**Product: compact folding binoculars, 8x25**

**Who needs them and why**
- Walkers and theatre-goers who leave full-size binoculars at home. These must live in a jacket pocket.
- Users may wear spectacles or not, and their two eyes may differ.

**Goals**
- 8 times magnification and 25 mm objectives, the class our dealers ask for.
- Field of view at least 110 m wide at 1,000 m.
- Sharp from infinity to 5 m, within two turns of one central control.
- Correction between the eyes of at least 5 dioptres either way.
- Eye spacings of 56 to 72 mm. The setting must hold when the instrument is picked up by one side.

**Limits**
- Stowed: 110 mm long, 80 mm wide and 60 mm high, with everything that sticks out.
- Mass: 280 g at most.
- Takes our 6 mm wide neck strap, 2 mm thick.

**Use and abuse**
- 50 N pull on a strap fixing, along the instrument.
- 50 N from the face on one eyepiece.
- 50 N on one side when it is forced past fully open.
- 0.5 N m on the correction between the eyes, forced at its end.
- Rain: IP44. Not for diving.
- Works at -20 °C, and must not fog inside when carried from cold into warmth.

**Business**
- 50,000 a year.
- Factory cost up to 45 euros, for a shop price near 150 euros.

**Who makes it**
- We are a plastics and small-parts maker. We don't work glass.
- We have few optical adjusters. They must be able to set an assembled instrument without taking it apart again.

**Design reasoning**

**Ninety millimetres of light in a pocket**

Length comes first. I choose an objective of 90 mm focal length and an eyepiece of 11.4 mm, which gives 90 / 11.4 = 7.9, nominally 8 times. A field stop 12 mm across then shows 12 / 90 × 1,000 = 133 m at 1,000 m.

The image also has to be turned upright. Two Porro prisms with a 13 mm aperture would do it cheaply, but they step the light sideways and reach 19.5 mm from the objective's axis. With a wall round them, each barrel would grow by about 5 mm on one side. The folded instrument would go from 70 to 80 mm wide, which is the whole allowance. A Schmidt-Pechan pair keeps the barrel straight and folds 60 mm of path into 16. It costs more, and I accept that. All glass is bought.

**Two hinges, because of the focus**

Moving the eyepieces is the usual cheap way to focus. Here it would put the face's 50 N straight on the focus drive, so I move the objectives inside closed barrels. Something must then push them through the wall without leaking and without shifting when the barrels fold.

With a single central hinge, the pushing rod would lie 36 mm from each optical axis at the widest spacing. An arm would have to enter each barrel through a slot, which is hard to seal. I give each barrel its own hinge, 25 mm from its optical axis, and run a rod along that hinge axis. The rod passes a round O-ring, and a 2 mm cross pin carries the objective cell. Folding turns barrel and rod together about that axis and leaves the focus alone.

Each barrel swings 52 degrees, which takes the eye spacing from 73 to 37 mm. Folded, the barrels hang under a flat bridge with about 3 mm between them.

**Focus drive**

For 5 m the objective moves 90² / (5,000 - 90) = 1.65 mm. The ordinary M5 pitch of 0.8 mm would need 2.06 turns, so I take a special 1 mm pitch: 1.65 turns. Total travel is 3 mm, of which 0.9 mm lies past infinity for short-sighted users.

The wheel turns a brass nut. The nut drives a brass screw and a stainless yoke, whose ends sit in grooves in the two rods. A 3.97 mm guide pin runs in 4 mm reamed holes and keeps the yoke square: 0.03 mm of play over 28 mm lets the forks, 29.7 mm apart, differ by about 0.03 mm. A spring behind each rod pushes with roughly 5 to 8 N. That exceeds the seal's drag, which I estimate at 2 to 3 N, and keeps all the play on one side.

The cell has 0.02 mm of clearance a side. Loose, that would shift the image by 0.02 / 90 × 8 radians, or 6 minutes of arc at the eye, so a leaf spring holds the cell to one side.

The objective sits in a ring that screws into this cell. With an M26 thread the ring's neck, between thread and cup, would be only 0.65 mm thick, and the light needs all of the bore. I take M27 x 0.5: the neck is 1.15 mm, and the cell keeps 0.98 mm round the thread.

**Holding the spacing**

At each rear hinge a coil spring squeezes the barrel's knuckle between two steel discs that can't turn. With 130 to 150 N, a friction of 0.3 to 0.4 and a mean radius of 2.75 mm, two faces give 0.2 to 0.33 N m. Picked up by one barrel, the rest weighs under 2 N and hangs at most 51 mm from the hinge: 0.1 N m. The rear hinge pin can reset the spring.

Fully open, the barrel's shoulder meets the bridge cover. A force of 50 N at the barrel's outer side, 38 mm from the hinge, becomes about 300 N at the shoulder's edge, 6 to 7 mm above the hinge. Ribs in the cover take it to two bosses seated in the frame's cross walls. At 150 N each, the 12.7 mm² of a boss sees 12 MPa in plain shear.

**Eyepieces**

The right eyepiece cell carries two brass pins in helical slots of 8 mm lead. A ring with straight slots turns them 45 degrees either way, and the cell moves 1 mm. That is 1,000 / 11.4² = 7.7 dioptres, about 7 after play. The left side uses the same tube and cell, with a glued collar that holds the pins in mid-slot.

The eyecups rise 3.5 mm on similar slots, which end in a flat so that the face can't push them down. Two followers share 50 N, about 10 MPa on the acetal sleeve.

**Plastic barrels, cut only where it matters**

Aluminium barrels would be stiffer. The walls of the two tubes alone hold about 42 cm³, so aluminium adds some 65 g to an instrument I estimate at 200 g, and leaves little under 280 g for the shoulders. It would also need far more machining, and the cost aim rules that out. I mould the barrels in PC-ABS, with pockets and knuckles finished in the tool, and machine only bores, seats and threads.

The frame and eyepiece cells are PBT-GF30, for stiffness. Cover, wheel, tubes and objective cells are ABS; sleeves that turn are acetal; grips are EPDM. Moulded pieces need draft, and gates where a lathe cuts them away or where there is room for the stub. Nut, screw, rods, front hinge pins and front rings are turned from bar or tube. Rear hinge pins, guide pin and followers are headed from wire; yoke and discs are blanked from strip. Bought parts are the glass, O-rings, small screws, dowels, and the PTFE and wave washers.

**Assembly, and adjusting from outside**

1. Put the focus drive in the frame and screw in the guide pin.
2. Cement the prisms in their cages, and build the eyepieces.
3. Slide each objective cell and rod into its barrel, pin them together and glue on the rod cover. Add the prism cage, its wave washer and the eyepiece.
4. Hang the barrels on the bridge and load the hinge springs.
5. Screw each objective ring in or out, up to 1 mm, for infinity. Fit windows and front rings.
6. Shift each prism cage with three M1.6 screws through the barrel wall until the axes are parallel. Lock them with lacquer.
7. Fill with dry nitrogen through a port. Fit the lugs, the side strips and last the cover.

The cover and strips go on after adjustment, so nothing has to come apart again for the first setting.

**Check against the brief**

- Magnification and aperture: met, nominally 8 times and 25 mm.
- Field: met, 133 m.
- Focus: met, 5 m in 1.65 turns; the end of travel reaches about 3.9 m.
- Correction between the eyes: met, about 7 dioptres each way.
- Eye spacing: met, 37 to 73 mm. There is only 1 mm in hand, and wider faces are not served.
- Holding the setting: 0.2 N m against 0.1 by calculation; to be tested.
- Stowed size: met. Length is 99.7 mm with the right eyepiece fully back, width 70 mm, height 55 mm over the hood in front of the wheel and the lugs.
- Mass: about 200 g estimated; to be weighed.
- Strap: met for soft webbing; the opening is 6.3 by 2.4 mm at its narrow end, with rounded corners.
- Strap pull: about 20 MPa in the lug's legs, and a wall of the barrel backs it. Outward, only glue and the glued strip over its foot hold it; to be tested.
- Face load and forced correction: low on paper, with 10 MPa on the sleeve, and 20 N on each diopter pin or 4 MPa on its slot's end; to be tested.
- Forced opening: not shown. Bending of the bosses, and the 300 N or so that the hinge must hold, have to be worked out before moulds are ordered, then tested.
- Spectacles: missed. Eye relief is 10 mm, so wearers lose the edge of the field. Before release the eyepiece must be recalculated with the lens maker for more relief, at the same focal length, until a wearer too sees 110 m; a wider eye lens will cost more and may widen cell and tube, and the eyecups must rise further by as much as the relief grows, to keep bare eyes at the right distance.
- Rain and fogging: to be tested. With cord 0.08 mm under size, the rod's seal keeps only about 4% squeeze, too little to rely on: the rod needs a shallower groove or a closer cord, and its drag must be worked out again.
- Cold: at -20 °C the eyepiece tube closes on its cell by about 0.054 of 0.06 mm. That is too close: the two need a wider fit or the same material before release; to be tested.
- Cost: not costed; parts and working time must be added up against the 45 euros. Moulded barrels, common eyepiece parts and blanked or headed small parts serve it.
- Volume: not shown. The processes suit 50,000 a year, but the setting of 100,000 telescopes must be timed against our few adjusters.
- Adjustment: met for the first setting, missed for later ones. The axes are set from outside, but infinity only through the open front, before the windows go on; resetting later means taking a window out for infinity, and the cover and a glued strip off for the axes. Before the barrel moulds are ordered, the buyer must say whether that will do for repairs; if not, both settings must be made reachable from outside.

Other weak spots are the M1.6 threads in plastic, which need brass inserts if they strip in trials, and sharp inner corners in the frame, which must be rounded. None of the changes named here is in the model yet: it still has the eyepiece with 10 mm of eye relief, eyecups that rise 3.5 mm, both settings closed in after assembly, the rod seal and eyepiece fit as described, and these weak spots.

design.py (build123d, millimetres) builds the pieces and their assembly, and ends with product, the parts list, where each made piece names the folder of its shop programs. Its other words: bodies: what moves as one, the first standing still; joins: how the copies of a body hold; joints: a tree, each at 0 in the pose drawn; stops: copies that meet at the end of a range; loops: pins that close a linkage; couples: gears, screws, belts and cables; springs: their two ends; order: each copy with the way it comes from, and how far; show: about six seconds of the product at work; yearly: how many are made in a year; spec: the ratings, loads, sizes and flows of such a product. Part 1 of 2:

FILE: design.py
"""Compact 8x25 roof-prism binocular with two hinges and a central focus wheel.

X runs from the eyecups to the objectives. The pieces of a telescope are drawn about its optical axis,
with +Y toward the bridge on the right side; those of the bridge about the line midway between the two axes.
"""
from functools import cache
from math import asin, cos, degrees, radians, sin, sqrt, tan

from build123d import *


DRAFT = 0.6
SLOPE = tan(radians(DRAFT))
PLAY, GLUE, FIT = 0.1, 0.06, 0.02  # a side: moulded running fits, cemented seats, and turned slides and seats
FINE, FLANK, RUN_OUT, STOCK = 0.5, 0.27, 1, 0.2  # pitch, depth and run-out of the optical threads; what a moulding leaves for the lathe
GATE_ROOM, GATE_W = 0.5, 3.4  # room for what is left of a gate, where no lathe takes it off
EYE_SPAN, AXIS_Z = 73, 16.8

# Barrel
BARREL_R, BARREL_X, LENGTH = 16.7, 19.2, 99.5
SHOULDER_X, SHOULDER_Y, SHOULDER_Z, FLARE_R = 28.2, 18, 19.9, 4
SEAM_Z, SEAM = 9.6, 0.3
SCOOP_EDGE = [(33.3, 20.1), (40, 19), (75, 18.3), (101, 15.9)]  # crest, hollow, middle, end: (x, z)
SCOOP_RUNOUT = [(33.3, 20.1), (50, 16.3), (75, 16.15), (101, 16.65)]
TUBE_R, SEAT_END = 13.5, 25.5  # M27 x 0.5 for the eyepiece tube
PRISM_BORE_R, BAFFLE_X, BAFFLE, BAFFLE_R = 12.9, 47.1, 1.6, 8
BORE_R, BORE_X, BORE_END, MOUTH_R = 14.5, 54.5, 94.4, 15.5  # bored for the objective cell; M31 x 0.5 for the front ring

STRIP_ANGLE, STRIP_W, STRIP_T, STRIP_END = 195, 10, 0.9, 91
LUG_X, LUG_L, LUG_OUT, LUG_BAR, LUG_ARCH, STRAP_W = 27.8, 4, 4.2, 1.7, 0.6, 6.4
LUG_FOOT_R, LUG_FOOT_END, LUG_FOOT_W, LUG_FOOT_T = 14.3, 36.5, 6, 1.2
ALIGN_X, ALIGN_ANGLES, PURGE_X = 45.6, (40, STRIP_ANGLE, 297), 42.2  # set screws, sealed with lacquer once set
GRUB_D, GRUB_L, PORT_R, PORT_W = 1.6, 4, 11.8, 3.6  # a pad inside the barrel gives each two diameters of thread
PORTS = [*((ALIGN_X, angle) for angle in ALIGN_ANGLES), (PURGE_X, STRIP_ANGLE)]

# Hinges
ARM, ARM_ANGLE, FOLD = 25, 30, 52  # folding takes the eye spacing from 73 to 37
HINGE = (ARM * cos(radians(ARM_ANGLE)), ARM * sin(radians(ARM_ANGLE)))  # from the optical axis
HINGE_Y, HINGE_Z = EYE_SPAN / 2 - HINGE[0], HINGE[1]
FACE = HINGE[0] - SHOULDER_Y  # from the hinge axis to the shoulder's face
KNUCKLE_R, TOPSIDE, UNDERSIDE = 3.7, 14, 35
REAR_KNUCKLE, SEAL_KNUCKLE, FRONT_KNUCKLE = BARREL_KNUCKLES = [(38.3, 42.4), (64.5, 71), (78.2, 88.4)]
POCKETS = [(30.2, REAR_KNUCKLE[0], 4.8, 12.2), (REAR_KNUCKLE[1], 53, 2.1, 12.2), (54.6, SEAL_KNUCKLE[0], 2.1, 12),
           (FRONT_KNUCKLE[1], 95, 2.1, 9.8)]  # from, to, floor, roof
ROD_ROOM, ROOM_SIDE, ROOM_LAP = (SEAL_KNUCKLE[1], FRONT_KNUCKLE[0], 2.1, 10.45), 19, 1.5
ROD_COVER_T, STEP_L = 1, 1  # the rod cover laps over a step on each knuckle, and into the room's mouth
ROOT_POCKETS, ROOT_R, ROOT_W, ROOT_TOP = [(65.8, 68.8), (80.4, 87)], 18.6, 3, 8.4  # core the two long knuckles out from below
TOP_POCKETS = [(65.8, 68.8, 9.8, 12), (81.5, 84.5, 9.8, 11.4)]  # and the shoulder above them
SMALL_BORE, LARGE_BORE, REAMED, LEAD_IN = 3.5, 4, 0.03, 0.3  # pins and rods are REAMED under the barrel's bores
DISC_T, DISC_HOLE = 0.6, 3.6
FRAME_KNUCKLES, FRAME_KNUCKLE_R = [(REAR_KNUCKLE[1] + DISC_T, 51), (88.8, 93.4)], 3.3
SPRING_D, SPRING_WIRE, SPRING_L, SPRING_FREE = 7, 1.4, 8, 9.7
SPRING_X = REAR_KNUCKLE[0] - DISC_T - SPRING_L
AXLE_HEAD, AXLE_THREAD, AXLE_SEAT, SPIGOT_R, SPIGOT_L = (3.3, 1.4), 3, 2, 1.15, 1.5  # M3, with a locking patch
AXLE_SHOULDER = FRAME_KNUCKLES[0][0] + AXLE_SEAT - 0.3
SLOT = 0.7  # for a screwdriver, as deep as wide
PLUG_X, PLUG_HEAD, PLUG_SEAL_X, PLUG_NECK_R = 83.2, (2.7, 1.2), 84.7, 1.15  # the front pin plugs the barrel; the cover's end face caps it

# Bridge
COVER_X, COVER_END, COVER_Y, COVER_T, CROWN = 26.7, 96.5, EYE_SPAN / 2 - SHOULDER_Y - 0.02, 1.3, 1.3
COVER_TOP = [(33.3, 20.2), (40, 19), (75, 18.3), (COVER_END, 16.4)]  # along its edge, as SCOOP_EDGE
END_FACE_TOP, END_FACE_SIDE, END_FACE_MID = 19.6, 10.3, 9.4
WINDOW_Y, WINDOW_BEVEL, HOOD_R, HOOD_L = 7.2, 1.1, 7.4, 5
FRAME_X, FRAME_Y, FRAME_Z, FRAME_TOP, FRAME_T, CROSS_WALL = 28.6, 10.9, 6.2, 15.8, 1.4, 2.6
SCREW_X, SCREW_Z, BOSS_R, PILOT_R, PILOT_DEPTHS = (31.2, 76), 11, 2.2, 0.9, (7.6, 5.8)
RIBS, RIB_T = (29, 83), 0.95

# Focus drive
WHEEL_R, WHEEL_X, WHEEL_END, WHEEL_Z, FLUTES, FLUTE_W = 6.8, 35.2, 55.1, 15, 10, 1.8
STUB_R, COLLAR_R, END_GAP = 2, 3.3, 0.3
REAR_WALL, FRONT_WALL = (33.7, WHEEL_X - END_GAP), (WHEEL_END + END_GAP, 58)
NUT_R, NUT_X, KNURL, THRUST_T = 3.8, 49, 0.04, 0.3  # a knurl is drawn plain; its crests stand 0.1 higher
THREAD_D, PITCH, FOCUS_SCREW_X, PILOT = 5, 1, 47.5, (1.8, 1.6)  # a special pitch, greased; it locks itself
TENON_R, RIVET_R, RIVET_H = 1.5, 2.1, 0.6
YOKE_X, YOKE_T, YOKE_ARM, FORK = 60.5, 1.5, 3.2, 1.6
YOKE_END = YOKE_X + YOKE_T
GUIDE_Y, GUIDE_END, STUD_D, STUD_PITCH, STUD_L, STUD_SINK = 6.9, 93, 2.5, 0.35, 2, 3  # the guide pin keeps the yoke square
FOCUS = (-0.9, 2.1)  # travel from infinity in three turns; 1.7 focuses on 5 m
ROD_X, ROD_END, FORK_NECK_R, FORK_GROOVE = 59.4, 80.7, 1, 1.6
ROD_SEAL_X, ROD_NECK_R, GROOVE = 66.7, 0.87, 1.3  # the greased seal is squeezed 12%, and drags 2 to 3 N
CROSS_X, CROSS_D, CROSS_L, CROSS_FIT, LOCK_D, LOCK_L = 73.7, 2, 16, (0.01, 0.02), 2, 6  # slip fits in rod and cell; a set screw locks it
ROD_STEP_X = CROSS_X - 1.5
BIAS_D, BIAS_WIRE, BIAS_FREE = 3.6, 0.45, 15.4
BIAS_X = FRAME_KNUCKLES[0][1]
BIAS_L = ROD_X - BIAS_X

# Objective of 90 focal length, and window
APERTURE_R, OBJECTIVE_R, OBJECTIVE_X, OBJECTIVE_END, OBJECTIVE_BULGES = 12.5, 13, 84.5, 89.5, (0.4, 1.3)
RING_THREAD_R, RING_THREAD_X, RING_CUP_R, RING_CUP_X, RING_CUP_END = 13.5, 78.8, 14.2, 83.3, 90.8  # M27 x 0.5; 1 each way sets infinity
RELIEF, RELIEF_R, NOTCH_W, NOTCH_H = 1.1, RING_THREAD_R - 0.35, 1.2, 0.8
CELL_X, LAND_X, CELL_END, CELL_BORE_R = 56, 61, 82.3, 12.4
CELL_RIB, CELL_RIB_R, RING_BORE_R = (CROSS_X - 2 * CROSS_D, CROSS_X + 2 * CROSS_D), 11.4, 12  # both bores just pass the full cone of light
LEAF_X, LEAF_LEG, LEAF_W, LEAF_T, LEAF_R, LEAF_BEND, LEAF_FREE = 70, 5.3, 2, 0.15, 3, 17, 10  # 1.6 N keep the cell on one side of its bore
LEAF_CENTRE = sqrt(BORE_R**2 - LEAF_W**2 / 4) - LEAF_R - LEAF_T
LEAF_FLOOR = LEAF_CENTRE + LEAF_R * cos(radians(LEAF_BEND / 2)) - LEAF_LEG * sin(radians(LEAF_BEND / 2))
WINDOW_R, WINDOW_T, GLAND = 15, 1.5, 1.4  # the front ring seats on the window; its cone squeezes the seal 18% against glass and barrel
WINDOW_END, WINDOW_SEAT_R, CREST_R = BORE_END + WINDOW_T, WINDOW_R + PLAY, MOUTH_R - FLANK
ENTRY_X, ENTRY_ANGLE, ENTRY_BLEND = WINDOW_END + 0.8, 20, 0.5  # the seal clears the thread's crests, and enters its seat by a cone
ENTRY_END = ENTRY_X + (CREST_R - WINDOW_SEAT_R) / tan(radians(ENTRY_ANGLE))
MOUTH_THREAD_X, FRONT_CONE = ENTRY_X + FINE, GLAND + MOUTH_R - WINDOW_SEAT_R
FRONT_RING_R, KEY_HOLE_R, KEY_HOLE_D, KEY_HOLE_DEPTH = 13, 14.1, 1, 1  # holes for a pin spanner

# Schmidt-Pechan prisms, which fold 60 of the light's way into their length of 16
PRISM_A, PRISM_X, AIR_GAP, PRISM_R = 13, 28.4, 0.1, 11.6
PRISM_END = PRISM_X + PRISM_A * (0.5 + cos(radians(45))) + AIR_GAP
CAGE_X, CAGE_R, CAGE_NOSE_R, CAGE_HOLE_R, CAGE_BACK, CAGE_LIP, LIP_X = 26.5, 12.4, PORT_R - 0.5, 7, 8, 0.8, 36
GAP = Plane((PRISM_END - PRISM_A / 2, 0, 0), x_dir=(1, 0, 1), z_dir=(-1, 0, 1))
MASK_X, MASK_L, MASK_RIM = -2, 21.6, 0.7

# Eyepiece of 11.4 focal length: 8 times, a field of 7.6 degrees and 10 of eye relief
BEZEL_R, BEZEL_X, BEZEL_END, EYE_R = 11.5, 0.8, 2.4, 6.3
LENS_R, LENS_LAND, LENS_X, SPACER_L = 8, 7, 2.2, 2.5
LENS_EDGES, LENS_BULGES = (1.2, 1.2, 3.5), ((0.2, 1.4), (0.2, 0.8), (0.2, 0.2))  # eye, middle and field lens
STOP_R, STOP_X, STOP_THREAD_R, STOP_THREAD, EYEPIECE_END = 6, 19.7, 8.5, (20.8, 23.3), 23.5  # M17 x 0.5
TUBE_BORE_R, SEAL_BORE_R, SEAL_CONE, SLIDE = 11.3, 10.7, (18.4, 19.9), (8.5, 17.3)  # the seal passes the slots freely, and enters by a cone
SLIDE_FIT = 0.03  # a side: in frost the tube shrinks more than the glass-filled cell
SEAL_X, SEAL_R = 21.8, 9.88  # greased, and squeezed 18%
GUIDE_R, TUBE_THREAD = 14.2, (19, 24)
PIN_D, PIN_TENON_D, PIN_GRIP, FOLLOWER, DIOPTER_PIN = 2.5, 1.8, 0.02, (1.1, 2.6), (3.6, 2.2)  # lengths of body and knurled tenon

# Eyecup and diopter
CUP_R, CUP_END, CUP_RIM, CUP_HOLE_R = 16.4, 12.5, 1.9, 11.8
SLEEVE_R, SLEEVE_BORE_R, STRETCH, RUBBER_GAP = 15.4, 14.3, 0.4, 0.2
KEYS, KEY_H, BEAD_L = 6, 0.5, 0.8
FOLLOWER_X, CUP_RISE, CUP_SLOT, CAM_TURN, CUP_RAMP = 5.6, 3.5, 2.75, 90, 75  # past its ramp the slot is flat, and carries the brow
DRAG_R, DRAG_FLOOR = 0.9, 13.5  # two small O-rings lie flat between the slots: about 0.1 N m
RING_X, RING_END = CUP_END + PLAY, BARREL_X - PLAY
PADS, PAD_X, PAD_L, PAD_W, PAD_H = 27, 15.4, 2.6, 1.9, 0.5
DIOPTER_X, DIOPTER_LEAD, DIOPTER_SLOT = (RING_X + RING_END) / 2, 8, 2.56  # 7 dioptres each way, with 0.4 of play
DIOPTER_TRAVEL = DIOPTER_LEAD * CAM_TURN / 720


def revolved(*points):
    """A round body about X from its half section, in (x, radius)."""
    with BuildPart() as body:
        with BuildSketch():
            Polygon(*points, align=None)
        revolve(axis=Axis.X)
    return body.part


def drum(radius, start=0, end=LENGTH):
    """A cylinder about X."""
    return revolved((start, 0), (start, radius), (end, radius), (end, 0))


def across(x):
    """The plane square to the optical axis at x; a sketch on it is in (y, z)."""
    return Plane.YZ.offset(x)


def radial(x, angle, radius=0):
    """A plane that looks outward from the optical axis, at that angle from +Y toward +Z."""
    way = Vector(0, cos(radians(angle)), sin(radians(angle)))
    return Plane(origin=Vector(x, 0, 0) + way * radius, x_dir=(1, 0, 0), z_dir=way)


def sleeve(inner, outer, start, end):
    """A plain ring about X."""
    return revolved((start, inner), (start, outer), (end, outer), (end, inner))


def notches(x):
    """Two notches for a key, in the end face at x."""
    with BuildPart() as slot:
        with Locations((x, 0, 0)):
            Box(2 * NOTCH_H, 2 * BARREL_R, NOTCH_W)
    return slot.part


def crest_line(crest, hollow, middle, end):
    """The bridge's back in side view: a hollow in front of the crest, then one long arch."""
    arch = Edge.make_three_point_arc(hollow, middle, end)
    return [Edge.make_tangent_arc(hollow, -(arch % 0), crest), arch]


def knuckle(radius, under=UNDERSIDE, reach=FACE):
    """The section of a barrel's knuckle, from the shoulder's face round the hinge axis."""
    a, b = radians(under), radians(TOPSIDE)
    with BuildSketch() as section:
        Circle(radius)
        Polygon((0, 0), (-radius * sin(b), radius * cos(b)), (-reach, radius / cos(b) - reach * tan(b)),
                (-reach, -radius / cos(a) - reach * tan(a)), (radius * sin(a), -radius * cos(a)), align=None)
    return section.sketch


def strip_outline(gap):
    """The side strip seen from outside: square at the lug, round at the front."""
    with BuildSketch() as outline:
        with Locations((LUG_X + LUG_L - gap, 0)):
            Rectangle(STRIP_END - STRIP_W / 2 - LUG_X - LUG_L + gap, STRIP_W + 2 * gap, align=(Align.MIN, Align.CENTER))
        with Locations((STRIP_END - STRIP_W / 2, 0)):
            Circle(STRIP_W / 2 + gap)
    return outline.sketch


@cache
def barrel_outside():
    """Tube and shoulder, with the scoop along the top and the seam on the inner side."""
    apex, heel = Vector(SHOULDER_Y, SHOULDER_Z), Vector(SHOULDER_Y, HINGE_Z + knuckle(KNUCKLE_R).bounding_box().min.Y)
    tangent = Vector(BARREL_R, 0).rotate(Axis.Z, 90 + Vector(1, 0).get_angle(apex) - degrees(asin(BARREL_R / apex.length)))

    def flared(inset):
        start = BARREL_X - inset
        with BuildPart() as body:
            with BuildSketch() as side:
                Polygon((start, 0), (start, TUBE_R + 0.4), (start + 0.08, CUP_R + 0.1 - inset), (SHOULDER_X + inset, BARREL_R + 0.15 - inset),
                        (SHOULDER_X + 0.3 + inset, 30), (COVER_END - 1.5, 30), (LENGTH, BARREL_R - 0.3), (LENGTH, 0), align=None)
                fillet(side.vertices().sort_by_distance((SHOULDER_X, BARREL_R, 0))[0], FLARE_R + inset)
            revolve(axis=Axis.X)
        return body.part

    with BuildPart() as scoop:
        for y, line in ((SHOULDER_Y + 0.5, SCOOP_EDGE), (-6, SCOOP_RUNOUT)):
            with BuildSketch(Plane.XZ.offset(-y)):
                with BuildLine():
                    add(crest_line(*line))
                    Polyline(line[0], (line[0][0], 25), (line[-1][0], 25), line[-1])
                make_face()
        loft(ruled=True)
    with BuildPart() as seam:
        with Locations((0, 0, SEAM_Z)):
            Box(SHOULDER_X + 1, 20, SEAM, align=(Align.MIN, Align.MIN, Align.CENTER))
        add(flared(SEAM), mode=Mode.SUBTRACT)
    with BuildPart() as body:
        with BuildSketch(across(0)):
            Circle(BARREL_R)
            Polygon([Vector(), heel - Vector(5, 0).rotate(Axis.Z, UNDERSIDE), heel, apex, tangent], align=None)
        extrude(amount=LENGTH + 1)
        add(flared(0), mode=Mode.INTERSECT)
        add([scoop.part, seam.part], mode=Mode.SUBTRACT)
    return body.part


def drafted(start, end, low, high, taper):
    """A block that reaches into the shoulder along the mould's draw; at the hinge axis it runs from x = start to end."""
    with BuildPart() as block:
        with BuildSketch(radial((start + end) / 2, STRIP_ANGLE - 180, ARM + 3)):
            with Locations((0, -(low + high) / 2)):
                Rectangle(end - start + 8 * tan(radians(taper)), high - low)
        extrude(amount=-22, taper=taper)
    return block.part


def barrel_bore():
    """As moulded, from the rear: prism room with the set screws' pads, baffle, objective guide, window seat."""
    front, guide, seat = BAFFLE_X + BAFFLE, BORE_R - STOCK, WINDOW_SEAT_R - STOCK
    with BuildPart() as bore:
        add(revolved((BARREL_X, 0), *[(x, PRISM_BORE_R - (x - SEAT_END) * SLOPE) for x in (BARREL_X, BAFFLE_X)], (BAFFLE_X, BAFFLE_R),
                     (front, BAFFLE_R + 0.1), (front, guide - (BORE_END - front) * SLOPE), (BORE_END + STOCK, guide),
                     (BORE_END + STOCK, seat), (LENGTH, seat + 0.05), (LENGTH, 0)))
        for x, angle in PORTS:
            with BuildSketch(across(BAFFLE_X)):
                with PolarLocations(PORT_R + 1, 1, angle):
                    Rectangle(2, PORT_W)
            extrude(amount=x - PORT_W / 2 - BAFFLE_X, taper=DRAFT, mode=Mode.SUBTRACT)
    return bore.part


def shoulder_pockets(sizes):
    with BuildPart() as pockets:
        add([drafted(*pocket, DRAFT) for pocket in sizes])
        add(drum(BARREL_R - 0.4), mode=Mode.SUBTRACT)
    return pockets.part


def root_pockets():
    with BuildPart() as pockets:
        with BuildSketch(radial(0, STRIP_ANGLE + 90, -ROOT_TOP)):
            for start, end in ROOT_POCKETS:
                with Locations(((start + end) / 2, -ROOT_R)):
                    RectangleRounded(end - start, ROOT_W, 0.6)
        extrude(amount=50, taper=-DRAFT)
    return pockets.part


def hinge_core():
    """The two front knuckles are moulded hollow, with stock for the drill."""
    return Pos(0, *HINGE) * revolved((SEAL_KNUCKLE[0] - 1, 0), (SEAL_KNUCKLE[0] - 1, SMALL_BORE / 2 - 0.45), (LENGTH, LARGE_BORE / 2 - 0.1), (LENGTH, 0))


@cache
def barrel_moulding():
    """The right barrel as it leaves the mould, whose halves part along the side strip's direction."""
    start, end, floor, roof = ROD_ROOM
    with BuildPart() as rebate:
        add(drafted(start - STEP_L, end + STEP_L, floor, roof, DRAFT))
        split(bisect_by=Plane.XZ.offset(ROOM_LAP + GLUE - SHOULDER_Y), keep=Keep.BOTTOM)
    knuckles = []
    for section, spans in ((knuckle(KNUCKLE_R), [REAR_KNUCKLE, (SEAL_KNUCKLE[0], start - STEP_L), (end + STEP_L, FRONT_KNUCKLE[1])]),
                           (knuckle(KNUCKLE_R - ROD_COVER_T - GLUE, ROOM_SIDE, FACE + 2 * ROOM_LAP),
                            [(start - 2 * STEP_L, start), (end, end + 2 * STEP_L)])):
        with BuildPart() as row:
            with BuildSketch(across(0)):
                with Locations(HINGE):
                    add(section)
            extrude(amount=LENGTH)
            add(Compound([drafted(*span, -5, 15, -DRAFT) for span in spans]), mode=Mode.INTERSECT)
        knuckles.append(row.part)
    with BuildPart() as recess:
        with BuildSketch(radial(0, STRIP_ANGLE)):
            add(strip_outline(PLAY))
        extrude(amount=20)
        add(drum(BARREL_R - STRIP_T), mode=Mode.SUBTRACT)
        with BuildSketch(radial((LUG_X + LUG_FOOT_END) / 2, STRIP_ANGLE, LUG_FOOT_R - PLAY)):
            Rectangle(LUG_FOOT_END - LUG_X + 2 * PLAY, STRIP_W + 2 * PLAY)
            Rectangle((LUG_FOOT_END - LUG_X) / 2 + GATE_ROOM, GATE_W, align=(Align.MIN, Align.CENTER))  # clears the lug's gate
        extrude(amount=5)
    with BuildPart() as barrel:
        add(barrel_outside())
        add([shoulder_pockets(POCKETS), recess.part, rebate.part, drafted(*ROD_ROOM, DRAFT), barrel_bore()], mode=Mode.SUBTRACT)
        add(knuckles)
        add([root_pockets(), shoulder_pockets(TOP_POCKETS), hinge_core()], mode=Mode.SUBTRACT)
    return barrel.part


def reamed(d, start, end, lead_in=0):
    """A hinge bore, with a lead-in for an O-ring at its front end."""
    mouth = [(end - lead_in, d / 2), (end + PLAY, d / 2 + lead_in + PLAY)] if lead_in else [(end + PLAY, d / 2)]
    return revolved((start - PLAY, 0), (start - PLAY, d / 2), *mouth, (end + PLAY, 0))


def window_seat():
    """Bored in one pass: the thread's crests, the seal's lead-in with its rounded edge, and the seat of seal and window."""
    with BuildPart() as seat:
        with BuildSketch() as section:
            Polygon((BORE_END, 0), (BORE_END, WINDOW_SEAT_R), (ENTRY_X, WINDOW_SEAT_R), (ENTRY_END, CREST_R), (LENGTH, CREST_R), (LENGTH, 0), align=None)
            fillet(section.vertices().sort_by_distance((ENTRY_X, WINDOW_SEAT_R, 0))[0], ENTRY_BLEND)
        revolve(axis=Axis.X)
    return seat.part

@cache
def make_right_barrel():
    with BuildPart() as barrel:
        add(barrel_moulding())
        for turning in (drum(TUBE_R, 0, TUBE_THREAD[1] + FINE), drum(TUBE_R - FLANK, 0, SEAT_END), drum(BORE_R, BORE_X),
                        window_seat(), drum(MOUTH_R, MOUTH_THREAD_X)):
            add(turning, mode=Mode.SUBTRACT)
        with Locations((0, *HINGE)):
            add([reamed(SMALL_BORE, *REAR_KNUCKLE), reamed(SMALL_BORE, *SEAL_KNUCKLE, (LARGE_BORE - SMALL_BORE) / 2 - REAMED),
                 reamed(LARGE_BORE, *FRONT_KNUCKLE, LEAD_IN)], mode=Mode.SUBTRACT)
        with BuildSketch(*[radial(x, angle) for x, angle in PORTS]):
            Circle(GRUB_D / 2)
        extrude(amount=BARREL_R + 0.1, mode=Mode.SUBTRACT)
    return barrel.part


def make_left_barrel():
    return mirror(make_right_barrel(), Plane.XZ)

def make_rod_cover():
    """Closes the room between the two front knuckles once the cross pin is in; about the hinge axis."""
    with BuildPart() as cover:
        with BuildSketch(across(0)):
            add(knuckle(KNUCKLE_R, ROOM_SIDE, FACE + ROOM_LAP))
            add(knuckle(KNUCKLE_R - ROD_COVER_T, ROOM_SIDE, FACE + ROOM_LAP), mode=Mode.SUBTRACT)
        extrude(amount=(ROD_ROOM[1] - ROD_ROOM[0]) / 2 + STEP_L - PLAY, both=True)
    return cover.part


def make_rear_hinge_pin():
    """Goes through spring, discs and barrel, and then draws the spring tight in the frame's thread. Its point holds the focus spring."""
    (head_r, head_h), r, thread = AXLE_HEAD, (SMALL_BORE - REAMED) / 2, AXLE_THREAD / 2
    head, shoulder = SPRING_X - head_h, AXLE_SHOULDER
    with BuildPart() as pin:
        add(revolved((head, 0), (head, head_r), (SPRING_X, head_r), (SPRING_X, r), (shoulder - 0.3, r), (shoulder, thread), (BIAS_X, thread),
                     (BIAS_X, SPIGOT_R), (BIAS_X + SPIGOT_L, SPIGOT_R), (BIAS_X + SPIGOT_L, 0)))
        with Locations((head, 0, 0)):
            Box(2 * SLOT, 2 * head_r + 1, SLOT, mode=Mode.SUBTRACT)
    return pin.part


def make_front_hinge_pin():
    """A push fit in the frame. The barrel turns on its tip, where an O-ring seals the bore."""
    (head_r, head_h), r, face = PLUG_HEAD, (LARGE_BORE - REAMED) / 2, FRAME_KNUCKLES[1][1]
    with BuildPart() as pin:
        add(revolved((PLUG_X, 0), (PLUG_X, r - LEAD_IN), (PLUG_X + LEAD_IN, r), (face, r), (face, head_r), (face + head_h, head_r), (face + head_h, 0)))
        add(sleeve(PLUG_NECK_R, head_r, PLUG_SEAL_X - GROOVE / 2, PLUG_SEAL_X + GROOVE / 2), mode=Mode.SUBTRACT)
    return pin.part


def disc_outline():
    """Corners and their radii. The square side lies along the frame's wall, so that the disc can't turn."""
    flat, r = HINGE_Y - FRAME_Y, KNUCKLE_R
    return [(flat, -r, 0.4), (flat, r, 0.4), (-r, r, r - PLAY), (-r, -r, r - PLAY)]


def make_friction_disc():
    with BuildPart() as disc:
        with BuildSketch() as plate:
            Polygon(*[corner[:2] for corner in disc_outline()], align=None)
            for x, y, radius in disc_outline():
                fillet(plate.vertices().sort_by_distance((x, y, 0))[0], radius)
            Circle(DISC_HOLE / 2, mode=Mode.SUBTRACT)
        extrude(amount=DISC_T)
    return disc.part


def make_side_strip():
    with BuildPart() as strip:
        with BuildSketch(radial(0, 0)):
            add(strip_outline(0))
        extrude(amount=20)
        add(drum(BARREL_R + 0.1), mode=Mode.INTERSECT)
        add(drum(BARREL_R - STRIP_T), mode=Mode.SUBTRACT)
    return strip.part


def make_strap_lug():
    """A loop for a 6 mm strap, with a foot that lies under the side strip."""
    out, half = BARREL_R + LUG_OUT, STRIP_W / 2
    with BuildPart() as lug:
        with BuildSketch(across(LUG_X)) as loop:
            with BuildLine():
                bar = ThreePointArc((out - LUG_ARCH, 0.3 - half), (out, 0), (out - LUG_ARCH, half - 0.3))
                Polyline(bar @ 1, (BARREL_R, half), (LUG_FOOT_R, half), (LUG_FOOT_R, -half), (BARREL_R, -half), bar @ 0)
            make_face()
            fillet(loop.vertices().group_by(Axis.X)[-1], 1.5)
        extrude(amount=LUG_L - PLAY)
        fillet([e for f in lug.faces().filter_by(Plane.YZ) for e in f.edges() if e.center().Y > LUG_FOOT_R + 0.5], 0.5)
        with BuildSketch(across(LUG_X)):
            with Locations(((BARREL_R + out - LUG_BAR) / 2, 0)):
                RectangleRounded(LUG_OUT - LUG_BAR, STRAP_W, 0.7)
        extrude(amount=LUG_L, taper=DRAFT, mode=Mode.SUBTRACT)
        with Locations((LUG_X + LUG_L, LUG_FOOT_R + LUG_FOOT_T, 0)):  # clears the side strip's gate
            Box(2 * GATE_ROOM, LUG_OUT / 2, GATE_W, align=(Align.CENTER, Align.MIN, Align.CENTER), mode=Mode.SUBTRACT)
        with BuildSketch(across(LUG_X + LUG_L - PLAY)):
            with Locations((LUG_FOOT_R + LUG_FOOT_T / 2, 0)):
                Rectangle(LUG_FOOT_T, LUG_FOOT_W)
        extrude(amount=LUG_FOOT_END - LUG_X - LUG_L + PLAY, taper=DRAFT)
    return lug.part


@cache
def under_cover(depth):
    """All that lies that far or further below the bridge cover's crowned back."""
    line = [(x, z + CROWN - depth) for x, z in COVER_TOP]
    band = (COVER_X, END_FACE_TOP + CROWN - depth)
    with BuildPart() as body:
        with BuildSketch(Plane.XZ):
            with BuildLine():
                add(crest_line(*line))
                Polyline(line[0], band, (band[0] - 20, band[1]), (band[0] - 20, -20), (COVER_END + 20, -20),
                         (COVER_END + 20, line[-1][1]), line[-1])
            make_face()
        spine = Axis((0, 0, END_FACE_TOP - COVER_Y**2 / (2 * CROWN)), (1, 0, 0))
        revolve(axis=spine, revolution_arc=40)
    return body.part.rotate(spine, -20)


def make_bridge_cover():
    top = Plane.XY.offset(END_FACE_TOP + 2)
    length, middle = COVER_END - COVER_X, (COVER_X + COVER_END) / 2
    with BuildPart() as hollow:
        with BuildSketch(top):
            with Locations((middle, 0)):
                Rectangle(length - 2 * COVER_T, 2 * COVER_Y + 2)
        extrude(amount=-15, taper=-DRAFT)
        add(under_cover(COVER_T), mode=Mode.INTERSECT)
    with BuildPart() as under:  # screw bosses, ribs that stand on the frame, and pads that close the wheel's bearings
        with BuildSketch(Plane.XY.offset(SCREW_Z + FRAME_T)):
            with Locations([(x, 0) for x in SCREW_X]):
                Circle(BOSS_R)
        extrude(amount=10, taper=-DRAFT)
        with BuildSketch(Plane.XY.offset(FRAME_TOP)):
            with Locations([(sum(RIBS) / 2, s * (FRAME_Y - FRAME_T / 2)) for s in (1, -1)]):
                Rectangle(RIBS[1] - RIBS[0], RIB_T)
        extrude(amount=6, taper=-DRAFT)
        with BuildSketch(Plane.XY.offset(FRAME_TOP + 0.6)):  # cross ribs take the shoulders' push at the open stop to the bosses
            with Locations([(x, 0) for x in SCREW_X]):
                Rectangle(RIB_T, 2 * COVER_Y - 0.4)
        extrude(amount=6, taper=-DRAFT)
        for (start, end), r in ((REAR_WALL, STUB_R), (FRONT_WALL, NUT_R)):
            with BuildSketch(Plane.XY.offset(WHEEL_Z + r + PLAY)):
                with Locations((end - 1.1, 0)):
                    Rectangle(1.6, 2.4)
            extrude(amount=4, taper=-DRAFT)
        add(under_cover(COVER_T / 2), mode=Mode.INTERSECT)
    with BuildPart() as cover:
        with BuildSketch(top):
            with Locations((middle, 0)):
                Rectangle(length, 2 * COVER_Y)
        extrude(amount=-14, taper=DRAFT)
        add(under_cover(0), mode=Mode.INTERSECT)
        add(hollow.part, mode=Mode.SUBTRACT)
        with BuildSketch(across(0)) as face:
            with BuildLine():
                ThreePointArc((-COVER_Y, END_FACE_SIDE), (0, END_FACE_MID), (COVER_Y, END_FACE_SIDE))
                Polyline((-COVER_Y, END_FACE_SIDE), (-COVER_Y, 25), (COVER_Y, 25), (COVER_Y, END_FACE_SIDE))
            make_face()
            fillet(face.vertices().group_by(Axis.Y)[0], 1.5)
        extrude(amount=LENGTH, mode=Mode.INTERSECT)
        with BuildSketch(across(COVER_END - 3)):  # the folding shoulders pass under the front end face
            with Locations((0, HINGE_Z)):
                Rectangle(40, 10, align=(Align.CENTER, Align.MAX))
                SlotCenterToCenter(2 * HINGE_Y, 2 * (KNUCKLE_R - 0.2), mode=Mode.SUBTRACT)
        extrude(amount=4, mode=Mode.SUBTRACT)
        add(under.part)
        start, end = WHEEL_X - END_GAP, WHEEL_END + END_GAP  # the wheel's window, with its bevel
        for z, grow in ((17, 0), (19.3, 0.02), (21.8, WINDOW_BEVEL * 2.5)):
            with BuildSketch(Plane.XY.offset(z)):
                with Locations(((start + end) / 2 + grow * 0.45, 0)):
                    RectangleRounded(end - start + grow * 1.1, 2 * (WINDOW_Y + grow), 0.5 + grow / 3)
        loft(ruled=True, mode=Mode.SUBTRACT)
        with BuildPart():  # a hood over the wheel's front bearing
            with BuildSketch(Plane.XY.offset(WHEEL_Z)) as hood:
                Polygon((end + 0.05, 0), (end + 0.05, WHEEL_R - 0.2), (end + 1.2, HOOD_R + 0.2), (end + HOOD_L, 4.8), (end + HOOD_L, 0), align=None)
                fillet(hood.vertices().sort_by(Axis.Y)[-1], 1)
            revolve(axis=Axis((0, 0, WHEEL_Z), (1, 0, 0)))
            add(under_cover(COVER_T - 0.3), mode=Mode.SUBTRACT)
        for x, depth in zip(SCREW_X, PILOT_DEPTHS):
            with Locations((x, 0, SCREW_Z + FRAME_T)):
                Cylinder(PILOT_R, 2 * depth, mode=Mode.SUBTRACT)
    return cover.part


def fold_stop(t):
    """A point t down the shoulder's face, as that lies when the barrel is folded."""
    a = radians(FOLD)
    return HINGE_Y + FACE * cos(a) - t * sin(a), HINGE_Z - FACE * sin(a) - t * cos(a)


def axle_cores():
    """The rear knuckles are moulded hollow, with stock for the drill."""
    start, end = FRAME_X - 5, BIAS_X + 1
    return [Pos(0, y, HINGE_Z) * revolved((start, 0), (start, 1.5), (end, 1), (end, 0)) for y in (HINGE_Y, -HINGE_Y)]


@cache
def frame_moulding():
    """A tray with the wheel's two bearings, cross walls, and two knuckles a side."""
    rear, front = FRAME_X, FRAME_KNUCKLES[1][1]
    floor, shelf, stops = FRAME_Z + FRAME_T, SCREW_Z + FRAME_T, (YOKE_X + FOCUS[0], YOKE_END + FOCUS[1])
    with BuildPart() as side:
        with BuildSketch(across(FRAME_KNUCKLES[0][0] + 0.3)):  # the folded shoulder's lip lies along this ledge
            foot, tip = fold_stop(7.2), fold_stop(2.4)
            Polygon((FRAME_Y - 1.8, FRAME_Z + PLAY), (FRAME_Y - 1, foot[1]), foot, tip, (tip[0], 8.9), (FRAME_Y - 0.5, 9),
                    (FRAME_Y - 0.5, floor - PLAY), align=None)
        extrude(amount=SEAL_KNUCKLE[0] - FRAME_KNUCKLES[0][0] - 0.6)
        for (start, end), low in zip(FRAME_KNUCKLES, (8.8, HINGE_Z - FRAME_KNUCKLE_R)):  # the rear knuckle stands on the ledge
            with BuildSketch(across(start)):
                with Locations((HINGE_Y, HINGE_Z)):
                    Circle(FRAME_KNUCKLE_R)
                Polygon((FRAME_Y - 0.5, low - 0.3), (HINGE_Y, low), (HINGE_Y, FRAME_TOP), (FRAME_Y - 0.5, FRAME_TOP), align=None)
            extrude(amount=end - start)
    with BuildPart() as frame:
        with BuildSketch(Plane.XY.offset(FRAME_TOP)):
            with Locations(((rear + front) / 2, 0)):
                Rectangle(front - rear, 2 * FRAME_Y)
        extrude(amount=FRAME_Z - FRAME_TOP, taper=DRAFT)
        with Locations((rear, 0, SCREW_Z)):
            Box(2 * (REAR_WALL[0] - rear), 30, 10, align=(Align.CENTER, Align.CENTER, Align.MAX), mode=Mode.SUBTRACT)
        rooms = [(rear - 2, SCREW_X[0] - CROSS_WALL / 2, shelf), (SCREW_X[0] + CROSS_WALL / 2, REAR_WALL[0], shelf),
                 (REAR_WALL[1], FRONT_WALL[0], floor), (FRONT_WALL[0] + FRAME_T, stops[1], floor),
                 (stops[1] + CROSS_WALL, SCREW_X[1] - CROSS_WALL / 2, floor), (SCREW_X[1] + CROSS_WALL / 2, front - CROSS_WALL, floor)]
        for start, end, z in rooms:
            with BuildSketch(Plane.XY.offset(FRAME_TOP)):
                with Locations(((start + end) / 2, 0)):
                    RectangleRounded(end - start + 0.06, 2 * (FRAME_Y - FRAME_T), 0.5)
            extrude(amount=z - FRAME_TOP, taper=DRAFT, mode=Mode.SUBTRACT)
        with BuildSketch(Plane.XY.offset(floor)):  # holds the nut and its thrust washer, and is the yoke's rear stop
            with Locations((stops[0] + 0.05, 0)):
                Rectangle(stops[0] - FRONT_WALL[0] - 0.5, 2 * (NUT_R + FRAME_T), align=(Align.MAX, Align.CENTER))
        extrude(amount=FRAME_TOP - floor, taper=DRAFT)
        with BuildSketch(Plane.XY.offset(floor)):
            with Locations((SCREW_X[1], 0)):
                Circle(BOSS_R + 0.3 + FRAME_T)
        extrude(amount=shelf - floor, taper=1)
        with BuildSketch(Plane.XY.offset(FRAME_Z)):
            with Locations((SCREW_X[1], 0)):
                Circle(BOSS_R + 0.3)
        extrude(amount=SCREW_Z - FRAME_Z, taper=1, mode=Mode.SUBTRACT)
        with BuildSketch(Plane.XY.offset(shelf)):  # the cover's bosses sit in the cross walls, which take the open stop's push
            with Locations([(x, 0) for x in SCREW_X]):
                Circle(BOSS_R + PLAY / 2)
        extrude(amount=5, taper=-DRAFT, mode=Mode.SUBTRACT)
        with Locations([(x, 0, SCREW_Z) for x in SCREW_X]):
            Cylinder(1.2, 4, mode=Mode.SUBTRACT)
        add([side.part, mirror(side.part, Plane.XZ, mode=Mode.PRIVATE)])
        add(axle_cores(), mode=Mode.SUBTRACT)
        lip = FRONT_WALL[1] + THRUST_T
        for start, end, r in ((REAR_WALL[0] - 0.1, REAR_WALL[1] + 0.1, STUB_R), (FRONT_WALL[0] - 0.1, lip, NUT_R), (lip, YOKE_X, THREAD_D / 2 + PLAY),
                              (stops[1] - 0.1, stops[1] + CROSS_WALL + 0.1, RIVET_R + 0.3)):
            with BuildSketch(across(start)):
                with Locations((0, WHEEL_Z + 2)):
                    SlotCenterToCenter(4, 2 * (r + PLAY), rotation=90)
            extrude(amount=end - start, mode=Mode.SUBTRACT)
        with BuildSketch(Plane.XY.offset(HINGE_Z - YOKE_ARM - 0.2)):  # the yoke's arms pass through the side walls
            with Locations((sum(stops) / 2, 0)):
                RectangleRounded(stops[1] - stops[0] + 0.6, 30, 0.1)
                Rectangle(10, 2 * (FRAME_Y - FRAME_T - 0.6), mode=Mode.SUBTRACT)
        extrude(amount=8, taper=-DRAFT, mode=Mode.SUBTRACT)
    return frame.part


def make_bridge_frame():
    (start, end), front = FRAME_KNUCKLES
    with BuildPart() as frame:
        add(frame_moulding())
        with Locations((0, HINGE_Y, HINGE_Z), (0, -HINGE_Y, HINGE_Z)):
            add([drum((SMALL_BORE - REAMED) / 2, start, start + AXLE_SEAT + 0.5), drum(AXLE_THREAD / 2, start, end),
                 reamed(LARGE_BORE - REAMED, *front, LEAD_IN)], mode=Mode.SUBTRACT)
        with Locations((0, GUIDE_Y, HINGE_Z)):
            add(reamed(LARGE_BORE, YOKE_END + FOCUS[1], front[1]), mode=Mode.SUBTRACT)
    return frame.part


def make_focus_wheel():
    length, floor, seat = WHEEL_END - WHEEL_X, WHEEL_X + 2, NUT_R - (WHEEL_END - NUT_X) * SLOPE
    collar = REAR_WALL[1] + PLAY
    with BuildPart() as flute:
        with BuildSketch() as section:
            Polygon((WHEEL_X, 0), (WHEEL_X, FLUTE_W / 2 + length * SLOPE), (WHEEL_END - 1.3, FLUTE_W / 2), (WHEEL_END - 1.3, 0), align=None)
            fillet(section.vertices().group_by(Axis.X)[-1].sort_by(Axis.Y)[-1], FLUTE_W / 2 - 0.1)
        revolve(axis=Axis.X)
    with BuildPart() as wheel:
        add(revolved((REAR_WALL[0], 0), (REAR_WALL[0], STUB_R), (collar, STUB_R), (collar, COLLAR_R), (WHEEL_X, COLLAR_R),
                     (WHEEL_X, WHEEL_R - length * SLOPE), (WHEEL_END, WHEEL_R),
                     (WHEEL_END, NUT_R), (NUT_X, seat), (NUT_X, NUT_R - 0.5), (floor, NUT_R - 0.65), (floor, 0)))
        add([Rot((k + 0.75) * 360 / FLUTES, 0, 0) * Pos(0, WHEEL_R + 0.1, 0) * flute.part for k in range(FLUTES)], mode=Mode.SUBTRACT)
    return wheel.part


def make_focus_nut():
    """Knurled into the wheel's drafted seat; its front end is the wheel's journal and thrust face."""
    bore, end, seat = THREAD_D / 2, FRONT_WALL[1], NUT_R + KNURL
    return revolved((NUT_X, bore), (NUT_X, NUT_R - 0.3), (NUT_X + 0.7, seat - (WHEEL_END - NUT_X - 0.7) * SLOPE), (WHEEL_END, seat),
                    (WHEEL_END, NUT_R), (end - 0.3, NUT_R), (end, NUT_R - 0.3), (end, bore))


def make_focus_screw(riveted=True):
    """Its knurled tenon is riveted over in the yoke."""
    r, thread, tenon, face = THREAD_D / 2, FOCUS_SCREW_X + PILOT[1], TENON_R + KNURL, YOKE_END
    head_r, head_h = (RIVET_R, RIVET_H) if riveted else (tenon, RIVET_H * (RIVET_R / tenon) ** 2)
    with BuildPart() as screw:
        add(revolved((FOCUS_SCREW_X, 0), (FOCUS_SCREW_X, PILOT[0]), (thread, PILOT[0]), (thread + r - PILOT[0], r),
                     (YOKE_X, r), (YOKE_X, tenon), (face, tenon), (face, 0)))
        add(drum(head_r, face, face + head_h))
    return screw.part


def yoke_outline():
    """About the focus screw, with a fork on each hinge axis, so that folding leaves the focus alone."""
    fork, tip, jaw = HINGE_Z - WHEEL_Z, HINGE_Y + FORK, FORK_NECK_R + PLAY
    half = [(tip, fork - YOKE_ARM), (tip, fork - jaw), (HINGE_Y - jaw - 0.3, fork - jaw), (HINGE_Y - jaw - 0.3, fork + jaw), (tip, fork + jaw),
            (tip, fork + YOKE_ARM), (9, fork + YOKE_ARM), (3, 3.4)]
    return half + [(-x, y) for x, y in reversed(half)]


def make_yoke():
    with BuildPart() as yoke:
        with BuildSketch() as plate:
            Polygon(*yoke_outline(), align=None)
            fillet(plate.vertices(), YOKE_T / 2)
            Circle(TENON_R, mode=Mode.SUBTRACT)
        extrude(amount=YOKE_T)
        with Locations((GUIDE_Y, HINGE_Z - WHEEL_Z, YOKE_T)):
            CounterSinkHole(STUD_D / 2, STUD_SINK / 2, counter_sink_angle=90)
    return yoke.part


def make_guide_pin():
    """Goes in through the frame's reamed cross walls, and is screwed tight against the yoke."""
    r, tip = (LARGE_BORE - REAMED) / 2, YOKE_END - STUD_L
    with BuildPart() as pin:
        add(revolved((tip, 0), (tip, STUD_D / 2), (YOKE_END, STUD_D / 2), (YOKE_END, r), (GUIDE_END, r), (GUIDE_END, 0)))
        with Locations((GUIDE_END, 0, 0)):
            Box(2 * SLOT, LARGE_BORE + 1, SLOT, mode=Mode.SUBTRACT)
    return pin.part


def make_transfer_rod():
    """From the rear: spigot for the focus spring, grooves for the fork and the O-ring, cross hole, and a nose that runs in the front knuckle."""
    tail, nose, spigot = (SMALL_BORE - REAMED) / 2, (LARGE_BORE - REAMED) / 2, ROD_X - SPIGOT_L
    with BuildPart() as rod:
        add(revolved((spigot, 0), (spigot, SPIGOT_R), (ROD_X, SPIGOT_R), (ROD_X, tail), (ROD_STEP_X, tail), (ROD_STEP_X + nose - tail, nose),
                     (ROD_END, nose), (ROD_END, 0)))
        add([sleeve(FORK_NECK_R, nose, YOKE_X, YOKE_X + FORK_GROOVE), sleeve(ROD_NECK_R, nose, ROD_SEAL_X - GROOVE / 2, ROD_SEAL_X + GROOVE / 2),
             drum(LOCK_D / 2, ROD_END - LOCK_L - 0.6, ROD_END)], mode=Mode.SUBTRACT)
        with Locations(radial(CROSS_X, 0)):
            Cylinder((CROSS_D + CROSS_FIT[0]) / 2, 5, mode=Mode.SUBTRACT)
    return rod.part

def objective_cell_moulding():
    """An inner rib stops glare and takes the cross pin; a pocket opposite takes the cell spring."""
    mouth = RING_THREAD_R - FLANK - STOCK
    with BuildPart() as cell:
        add(revolved((CELL_X, CELL_BORE_R + (CELL_RIB[0] - CELL_X) * SLOPE), (CELL_X, BORE_R - 0.3), (LAND_X, BORE_R - 0.3), (LAND_X, BORE_R + STOCK),
                     (CELL_END, BORE_R + STOCK), (CELL_END, mouth + 0.06), (CELL_RIB[1], mouth), (CELL_RIB[1], CELL_RIB_R),
                     (CELL_RIB[0], CELL_RIB_R + 0.1), (CELL_RIB[0], CELL_BORE_R)))
        with BuildSketch(radial(LEAF_X, 180, LEAF_FLOOR)):
            Rectangle(2 * LEAF_LEG + 1.2, LEAF_W + 2 * PLAY)
        extrude(amount=2, mode=Mode.SUBTRACT)
    return cell.part


def make_objective_cell():
    """Its thread ends in a relief, into which the objective ring can be screwed."""
    with BuildPart() as cell:
        add(objective_cell_moulding())
        add([sleeve(BORE_R - FIT, MOUTH_R, CELL_X, CELL_END), drum(RING_THREAD_R, CELL_RIB[1])], mode=Mode.SUBTRACT)
        with BuildSketch(radial(CROSS_X, 0)):
            Circle((CROSS_D + CROSS_FIT[1]) / 2)
        extrude(amount=BORE_R, mode=Mode.SUBTRACT)
    return cell.part

def make_cell_spring():
    """A bent leaf: its tips stand in the cell's pocket, and its back slides on the barrel's bore."""
    half, middle = radians(LEAF_BEND / 2), LEAF_R + LEAF_T / 2
    ridge, leg = Vector(LEAF_X, LEAF_CENTRE + middle / cos(half)), LEAF_LEG + middle * tan(half)
    with BuildPart() as leaf:
        with BuildSketch():
            with BuildLine():
                FilletPolyline(ridge + Vector(-cos(half), -sin(half)) * leg, ridge, ridge + Vector(cos(half), -sin(half)) * leg, radius=middle)
            trace(line_width=LEAF_T)
        extrude(amount=LEAF_W / 2, both=True)
    return leaf.part


def objective_ring_moulding():
    seat = OBJECTIVE_R + GLUE
    with BuildPart() as ring:
        add(revolved((RING_THREAD_X, CELL_RIB_R), (RING_THREAD_X, RING_THREAD_R), (RING_CUP_X, RING_THREAD_R + 0.1), (RING_CUP_X, RING_CUP_R),
                     (RING_CUP_END, RING_CUP_R - 0.1), (RING_CUP_END, seat + 0.07), (OBJECTIVE_X, seat), (OBJECTIVE_X, APERTURE_R),
                     (RING_CUP_X, RING_BORE_R)))
        add(notches(RING_CUP_END), mode=Mode.SUBTRACT)
    return ring.part


def make_objective_ring():
    """Carries the objective. It is screwed in or out until its side is sharp at infinity, then locked with lacquer."""
    with BuildPart() as ring:
        add(objective_ring_moulding())
        add([sleeve(RING_THREAD_R, BORE_R, RING_THREAD_X, RING_CUP_X - RELIEF), sleeve(RELIEF_R, BORE_R, RING_CUP_X - RELIEF, RING_CUP_X)],
            mode=Mode.SUBTRACT)
    return ring.part


def make_front_ring():
    inner, r, cone = FRONT_RING_R, KEY_HOLE_D / 2, FRONT_CONE
    with BuildPart() as ring:
        add(revolved((WINDOW_END, inner), (WINDOW_END, MOUTH_R - cone), (WINDOW_END + cone, MOUTH_R), (LENGTH, MOUTH_R), (LENGTH, inner)))
        with Locations((0, KEY_HOLE_R, 0), (0, -KEY_HOLE_R, 0)):
            add(revolved((LENGTH, 0), (LENGTH, r), (LENGTH - KEY_HOLE_DEPTH, r), (LENGTH - KEY_HOLE_DEPTH - r / tan(radians(59)), 0)), mode=Mode.SUBTRACT)
    return ring.part


def prism_outline():
    """The Schmidt-Pechan pair from the side; the air gap runs at 45 degrees through it."""
    half, rise = PRISM_A / 2, (PRISM_END - PRISM_X) * tan(radians(22.5))
    with BuildSketch() as outline:
        Polygon((PRISM_END, -half), (PRISM_END, half), (PRISM_X, half + rise), (PRISM_X, -half - rise), align=None)
    return outline.sketch


def prism(roof):
    """Bought: the roof prism on the eye's side of the air gap, the delta prism on the objective's."""
    with BuildPart() as glass:
        with BuildSketch(Plane.XZ):
            add(prism_outline())
        extrude(amount=PRISM_A / 2, both=True)
        add(drum(PRISM_R), mode=Mode.INTERSECT)
        split(bisect_by=GAP.offset(AIR_GAP * roof), keep=Keep.TOP if roof else Keep.BOTTOM)
        for s in (1, -1) if roof else ():
            ridge = Vector(sin(radians(22.5)), s, cos(radians(22.5)))
            split(bisect_by=Plane((PRISM_END, 0, PRISM_A / 2), z_dir=ridge), keep=Keep.BOTTOM)
    return glass.part


def make_prism_mask():
    """A blackened shim between the prisms: it sets the air gap, keeps the cement out of it, and stops ghosts."""
    with BuildPart() as mask:
        with BuildSketch():
            RectangleRounded(MASK_L, PRISM_A, MASK_RIM)
            RectangleRounded(MASK_L - 2 * MASK_RIM, PRISM_A - 2 * MASK_RIM, PRISM_A / 3, mode=Mode.SUBTRACT)
        extrude(amount=AIR_GAP)
    return mask.part


def cage_window(width):
    """An opening between the cage's discs, drafted toward the top."""
    with BuildPart() as window:
        with BuildSketch(Plane.XY.offset(-CAGE_R - PLAY)):
            with Locations(((PRISM_X + PRISM_END) / 2, 0)):
                Rectangle(PRISM_END - PRISM_X + 2 * GLUE, width)
        extrude(amount=2 * (CAGE_R + PLAY), taper=-DRAFT)
    return window.part


def prism_room():
    """The room between the cage's discs and side plates, less the two ledges on which the delta prism's silvered face lies."""
    with BuildPart() as room:
        with BuildSketch(Plane.XZ):
            offset(prism_outline(), GLUE, kind=Kind.INTERSECTION)
            Rectangle(2 * LIP_X, 2 * BARREL_R)
            Rectangle(2 * BAFFLE_X, BARREL_R, align=(Align.CENTER, Align.MIN))
        extrude(amount=PRISM_A, both=True)
        add(cage_window(PRISM_A + 2 * GLUE), mode=Mode.INTERSECT)
        add(cage_window(PRISM_A - 2 * CAGE_LIP))
    return room.part


def cage_outside():
    """Its nose is narrower, and passes between the set screws' pads."""
    nose = ALIGN_X - PORT_W / 2 - 0.5
    return revolved((CAGE_X, 0), (CAGE_X, CAGE_R), (nose, CAGE_R), (nose, CAGE_NOSE_R), (BAFFLE_X, CAGE_NOSE_R), (BAFFLE_X, 0))


def make_prism_cage():
    """Two round discs and two side plates, between which the prisms are squared in a jig and cemented.

    A wave washer presses it on the baffle, and the set screws shift it there once both telescopes are on the bridge.
    """
    with BuildPart() as cage:
        add(cage_outside())
        add([prism_room(), drum(CAGE_HOLE_R, CAGE_X, PRISM_X), drum(CAGE_HOLE_R, PRISM_END, BAFFLE_X)], mode=Mode.SUBTRACT)
        with BuildSketch():
            with Locations([((PRISM_X + PRISM_END) / 2, s * (CAGE_BACK + CAGE_R / 2)) for s in (1, -1)]):
                Rectangle(PRISM_END - PRISM_X - 1, CAGE_R)
        extrude(amount=CAGE_R, both=True, taper=-DRAFT, mode=Mode.SUBTRACT)
    return cage.part


def cam_slots(x, rise, width, inner, outer, flat=0):
    """Two opposite helical slots through a wall, centred on x, which may end in a flat. Their radial ends stop the pins."""
    half, slope = radians(CAM_TURN / 2), rise / (CAM_TURN - flat)
    apex = -(PIN_D / 2 + 0.06) / sin(half)

    def flank(side):  # it draws straight out of the mould, so the pin bears on its inner edge at one end and on its outer edge at the other
        return [(x - rise / 2 + slope * min(angle + CAM_TURN / 2, CAM_TURN - flat if flat else 180) + side * width / 2,
                 (inner if side * angle > 0 else outer) * sin(radians(angle))) for angle in range(-75, 76, 5)]

    with BuildPart() as slot:
        with BuildSketch(Plane.XZ):
            with BuildLine():
                a, b = Spline(flank(1)), Spline(flank(-1))
                Line(a @ 0, b @ 0)
                Line(a @ 1, b @ 1)
            make_face()
        extrude(amount=-20)
        with BuildSketch(across(0)):
            Polygon((apex, 0), (apex + 20, -20 * tan(half)), (apex + 20, 20 * tan(half)), align=None)
        extrude(amount=SEAT_END, mode=Mode.INTERSECT)
    return [slot.part, slot.part.rotate(Axis.X, 180)]


def tube_moulding():
    recess, pilot = BEZEL_END + DIOPTER_TRAVEL + 0.3, TUBE_R - FLANK - FIT
    with BuildPart() as tube:
        add(revolved((BEZEL_END, BEZEL_R + 0.2), (BEZEL_END, GUIDE_R), (CUP_END, GUIDE_R), (CUP_END, TUBE_R), (TUBE_THREAD[1], TUBE_R),
                     (TUBE_THREAD[1] + FLANK, pilot), (SEAT_END, pilot), (SEAT_END, SEAL_BORE_R - STOCK - 0.06), (SEAL_CONE[1], SEAL_BORE_R - STOCK),
                     (SEAL_CONE[0], TUBE_BORE_R - 2 * STOCK), (recess, TUBE_BORE_R - STOCK), (recess, BEZEL_R + 0.2)))
        add(cam_slots(DIOPTER_X, 2 * DIOPTER_TRAVEL, DIOPTER_SLOT, TUBE_BORE_R, TUBE_R), mode=Mode.SUBTRACT)
        with BuildSketch(radial(FOLLOWER_X, 0, DRAG_FLOOR), radial(FOLLOWER_X, 180, DRAG_FLOOR)):
            Circle(DRAG_R + 1.15)
        extrude(amount=1, mode=Mode.SUBTRACT)
    return tube.part


def make_eyepiece_tube():
    """Guides the eyepiece cell inside and the eyecup outside. Its helical slots place the cell, and its step traps the diopter ring."""
    with BuildPart() as tube:
        add(tube_moulding())
        add(revolved((BEZEL_END, 0), (BEZEL_END, TUBE_BORE_R), (SEAL_CONE[0], TUBE_BORE_R), (SEAL_CONE[1], SEAL_BORE_R), (SEAT_END, SEAL_BORE_R),
                     (SEAT_END, 0)), mode=Mode.SUBTRACT)
        with BuildSketch(radial(FOLLOWER_X, 90)):
            Circle(PIN_TENON_D / 2)
        extrude(amount=GUIDE_R, both=True, mode=Mode.SUBTRACT)
    return tube.part
